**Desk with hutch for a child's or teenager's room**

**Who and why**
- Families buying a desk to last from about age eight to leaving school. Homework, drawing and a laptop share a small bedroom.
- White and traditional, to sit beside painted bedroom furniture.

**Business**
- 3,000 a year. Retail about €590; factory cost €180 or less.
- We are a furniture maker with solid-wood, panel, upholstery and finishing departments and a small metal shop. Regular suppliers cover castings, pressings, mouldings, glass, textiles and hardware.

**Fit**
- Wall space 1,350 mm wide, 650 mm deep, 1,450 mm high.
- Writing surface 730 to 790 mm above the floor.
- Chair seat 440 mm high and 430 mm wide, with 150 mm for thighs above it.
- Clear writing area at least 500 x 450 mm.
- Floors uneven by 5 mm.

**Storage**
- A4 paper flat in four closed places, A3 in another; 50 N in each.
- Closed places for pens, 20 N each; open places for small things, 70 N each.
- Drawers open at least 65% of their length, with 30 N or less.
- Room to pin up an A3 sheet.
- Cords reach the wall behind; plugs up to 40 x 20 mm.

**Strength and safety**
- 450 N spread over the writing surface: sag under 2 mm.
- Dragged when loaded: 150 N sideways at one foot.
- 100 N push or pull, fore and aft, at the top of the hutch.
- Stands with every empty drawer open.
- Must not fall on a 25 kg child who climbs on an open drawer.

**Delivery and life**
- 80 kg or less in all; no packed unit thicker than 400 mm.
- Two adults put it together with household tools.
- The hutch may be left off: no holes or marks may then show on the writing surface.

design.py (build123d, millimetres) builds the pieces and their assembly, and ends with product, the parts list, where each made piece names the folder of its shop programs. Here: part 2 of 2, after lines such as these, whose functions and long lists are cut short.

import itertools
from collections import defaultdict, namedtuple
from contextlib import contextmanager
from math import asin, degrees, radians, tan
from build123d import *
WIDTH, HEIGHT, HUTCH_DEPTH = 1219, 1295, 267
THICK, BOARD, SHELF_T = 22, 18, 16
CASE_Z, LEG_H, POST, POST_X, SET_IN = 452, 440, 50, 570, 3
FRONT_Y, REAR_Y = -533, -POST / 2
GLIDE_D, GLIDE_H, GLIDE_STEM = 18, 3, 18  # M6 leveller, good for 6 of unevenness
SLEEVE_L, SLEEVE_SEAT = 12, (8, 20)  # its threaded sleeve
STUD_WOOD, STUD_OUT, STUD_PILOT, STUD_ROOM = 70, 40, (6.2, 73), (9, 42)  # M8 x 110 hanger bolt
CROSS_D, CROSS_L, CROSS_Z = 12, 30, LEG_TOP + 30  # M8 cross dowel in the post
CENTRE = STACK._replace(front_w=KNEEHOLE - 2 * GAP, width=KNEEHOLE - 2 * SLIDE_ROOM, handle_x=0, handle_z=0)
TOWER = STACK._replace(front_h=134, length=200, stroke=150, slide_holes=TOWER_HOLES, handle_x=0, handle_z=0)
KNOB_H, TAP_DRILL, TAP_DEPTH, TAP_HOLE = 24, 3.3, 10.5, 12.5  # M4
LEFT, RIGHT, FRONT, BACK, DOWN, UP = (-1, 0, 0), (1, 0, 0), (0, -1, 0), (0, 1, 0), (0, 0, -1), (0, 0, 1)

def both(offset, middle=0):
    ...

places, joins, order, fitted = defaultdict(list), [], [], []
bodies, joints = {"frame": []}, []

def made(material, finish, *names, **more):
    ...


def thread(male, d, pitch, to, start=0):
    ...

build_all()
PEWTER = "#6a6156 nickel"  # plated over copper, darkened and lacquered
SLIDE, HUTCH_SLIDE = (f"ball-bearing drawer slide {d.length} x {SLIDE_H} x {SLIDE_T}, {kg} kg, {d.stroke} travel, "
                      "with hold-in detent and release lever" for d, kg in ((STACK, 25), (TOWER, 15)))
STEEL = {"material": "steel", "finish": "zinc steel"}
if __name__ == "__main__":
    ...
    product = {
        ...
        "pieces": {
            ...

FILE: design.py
            # varnished birch plywood, in the look of maple
            **made("plywood", "maple", "Desk drawer side", "Hutch drawer side", "Side drawer back", "Centre drawer back",
                   *[f"{kind} {part}" for kind in ("Side", "Centre", "Hutch") for part in ("box front", "drawer bottom")]),
            **made("cork", "#a9661f cork", "Cork sheet"),
            **made("steel S235", "zinc steel", "Joining plate"),
            **made("zinc", PEWTER, "Bail"),
            **made("zinc", PEWTER, "Knob", "Bail mount", threads=[thread(False, 4, 0.7, TAP_DEPTH)]),
            "Slide channel": {"bought": SLIDE, **STEEL},
            "Slide runner": {"bought": SLIDE, **STEEL},
            "Hutch slide channel": {"bought": HUTCH_SLIDE, **STEEL},
            "Hutch slide runner": {"bought": HUTCH_SLIDE, **STEEL},
            "Tip restraint": {"bought": "furniture tip restraint, 300 mm nylon strap", "material": "PA6", "finish": "white plastic"},
            "Dowel": {"bought": "fluted beech dowel 8 x 30", "material": "beech", "finish": "beech"},
            "Hanger bolt": {"bought": "hanger bolt M8 x 110, class 8.8", **STEEL,
                            "threads": [thread(True, 8, 1.25, STUD_OUT), thread(True, 8, -3, -STUD_WOOD)]},
            "Cross dowel": {"bought": "cross dowel (barrel nut) M8, 12 x 30", **STEEL,
                            "threads": [thread(False, 8, 1.25, *both(CROSS_D / 2))]},
            "Leveller": {"bought": "levelling glide M6 x 18, 18 mm nylon-capped head", **STEEL, "finish": "white plastic",
                         "threads": [thread(True, 6, 1, GLIDE_H + GLIDE_STEM, GLIDE_H)]},
            "Leveller sleeve": {"bought": "flanged ribbed glue-in insert M6, 8 x 12, flange 12 x 1", **STEEL,
                                "threads": [thread(False, 6, 1, SLEEVE_L)]},
            "Front screw": {"bought": "washer-head wood screw 3.5 x 20", **STEEL, "threads": [thread(True, 3.5, -1.6, -20)]},
            "Handle screw": {"bought": "ISO7045 M4x35"},
            "Spring washer": {"bought": "DIN137 M4"},
            "Plate screw": {"bought": "TAPPING 3.5x25"},
            "Slide screw": {"bought": "TAPPING 3.5x9.5"},
            "Channel screw": {"bought": "TAPPING 3.5x16"},
            "Hutch channel screw": {"bought": "TAPPING 3.5x13"},
            "Long screw": {"bought": "WOOD 3.5x30"},
            "Short screw": {"bought": "WOOD 3.5x20"},
        },
        "bodies": bodies,
        "joins": joins,
        "joints": joints,
        "order": order,  # legs, levellers and screws are turned in along their straight moves
        "carries": [{"on": ["Desk top-1"], "newtons": 450},
                    *[{"on": [f"Shelf-{n + 1}"], "newtons": 70} for n in range(4)],
                    *[{"on": [f"{kind} drawer bottom-{n + 1}"], "newtons": load}
                      for kind, count, load in (("Centre", 1, 50), ("Side", 4, 50), ("Hutch", 2, 20)) for n in range(count)]],
        "show": [{"move": {"centre drawer": 300, "left hutch drawer": 140}, "seconds": 1.3},
                 {"move": {"centre drawer": 0, "upper right drawer bail": 80, "lower left drawer bail": 80}, "seconds": 1},
                 {"move": {"upper right drawer": 340, "lower left drawer": 260, "right hutch drawer": 140}, "seconds": 1.4},
                 {"move": {"upper right drawer bail": 0, "lower left drawer bail": 0, "left hutch drawer": 0}, "seconds": 0.9},
                 {"move": {"upper right drawer": 0, "lower left drawer": 0, "right hutch drawer": 0}, "seconds": 1.4}],
        "spec": {"size": [WIDTH, None, HEIGHT],
                 "loads": [{"on": "Leg-1", "newtons": 150, "way": RIGHT, "at": [-POST_X, FRONT_Y, GLIDE_H]},  # dragged, loaded
                           {"on": "Hutch top-1", "newtons": 100, "way": BACK, "at": [0, -HUTCH_DEPTH, HEIGHT - BOARD / 2]}],
                 "work": [{"drive": name, "by": "hand", "out": name, "travel": d.stroke}
                          for name, d in (("centre drawer", CENTRE), ("left hutch drawer", TOWER))]},
    }
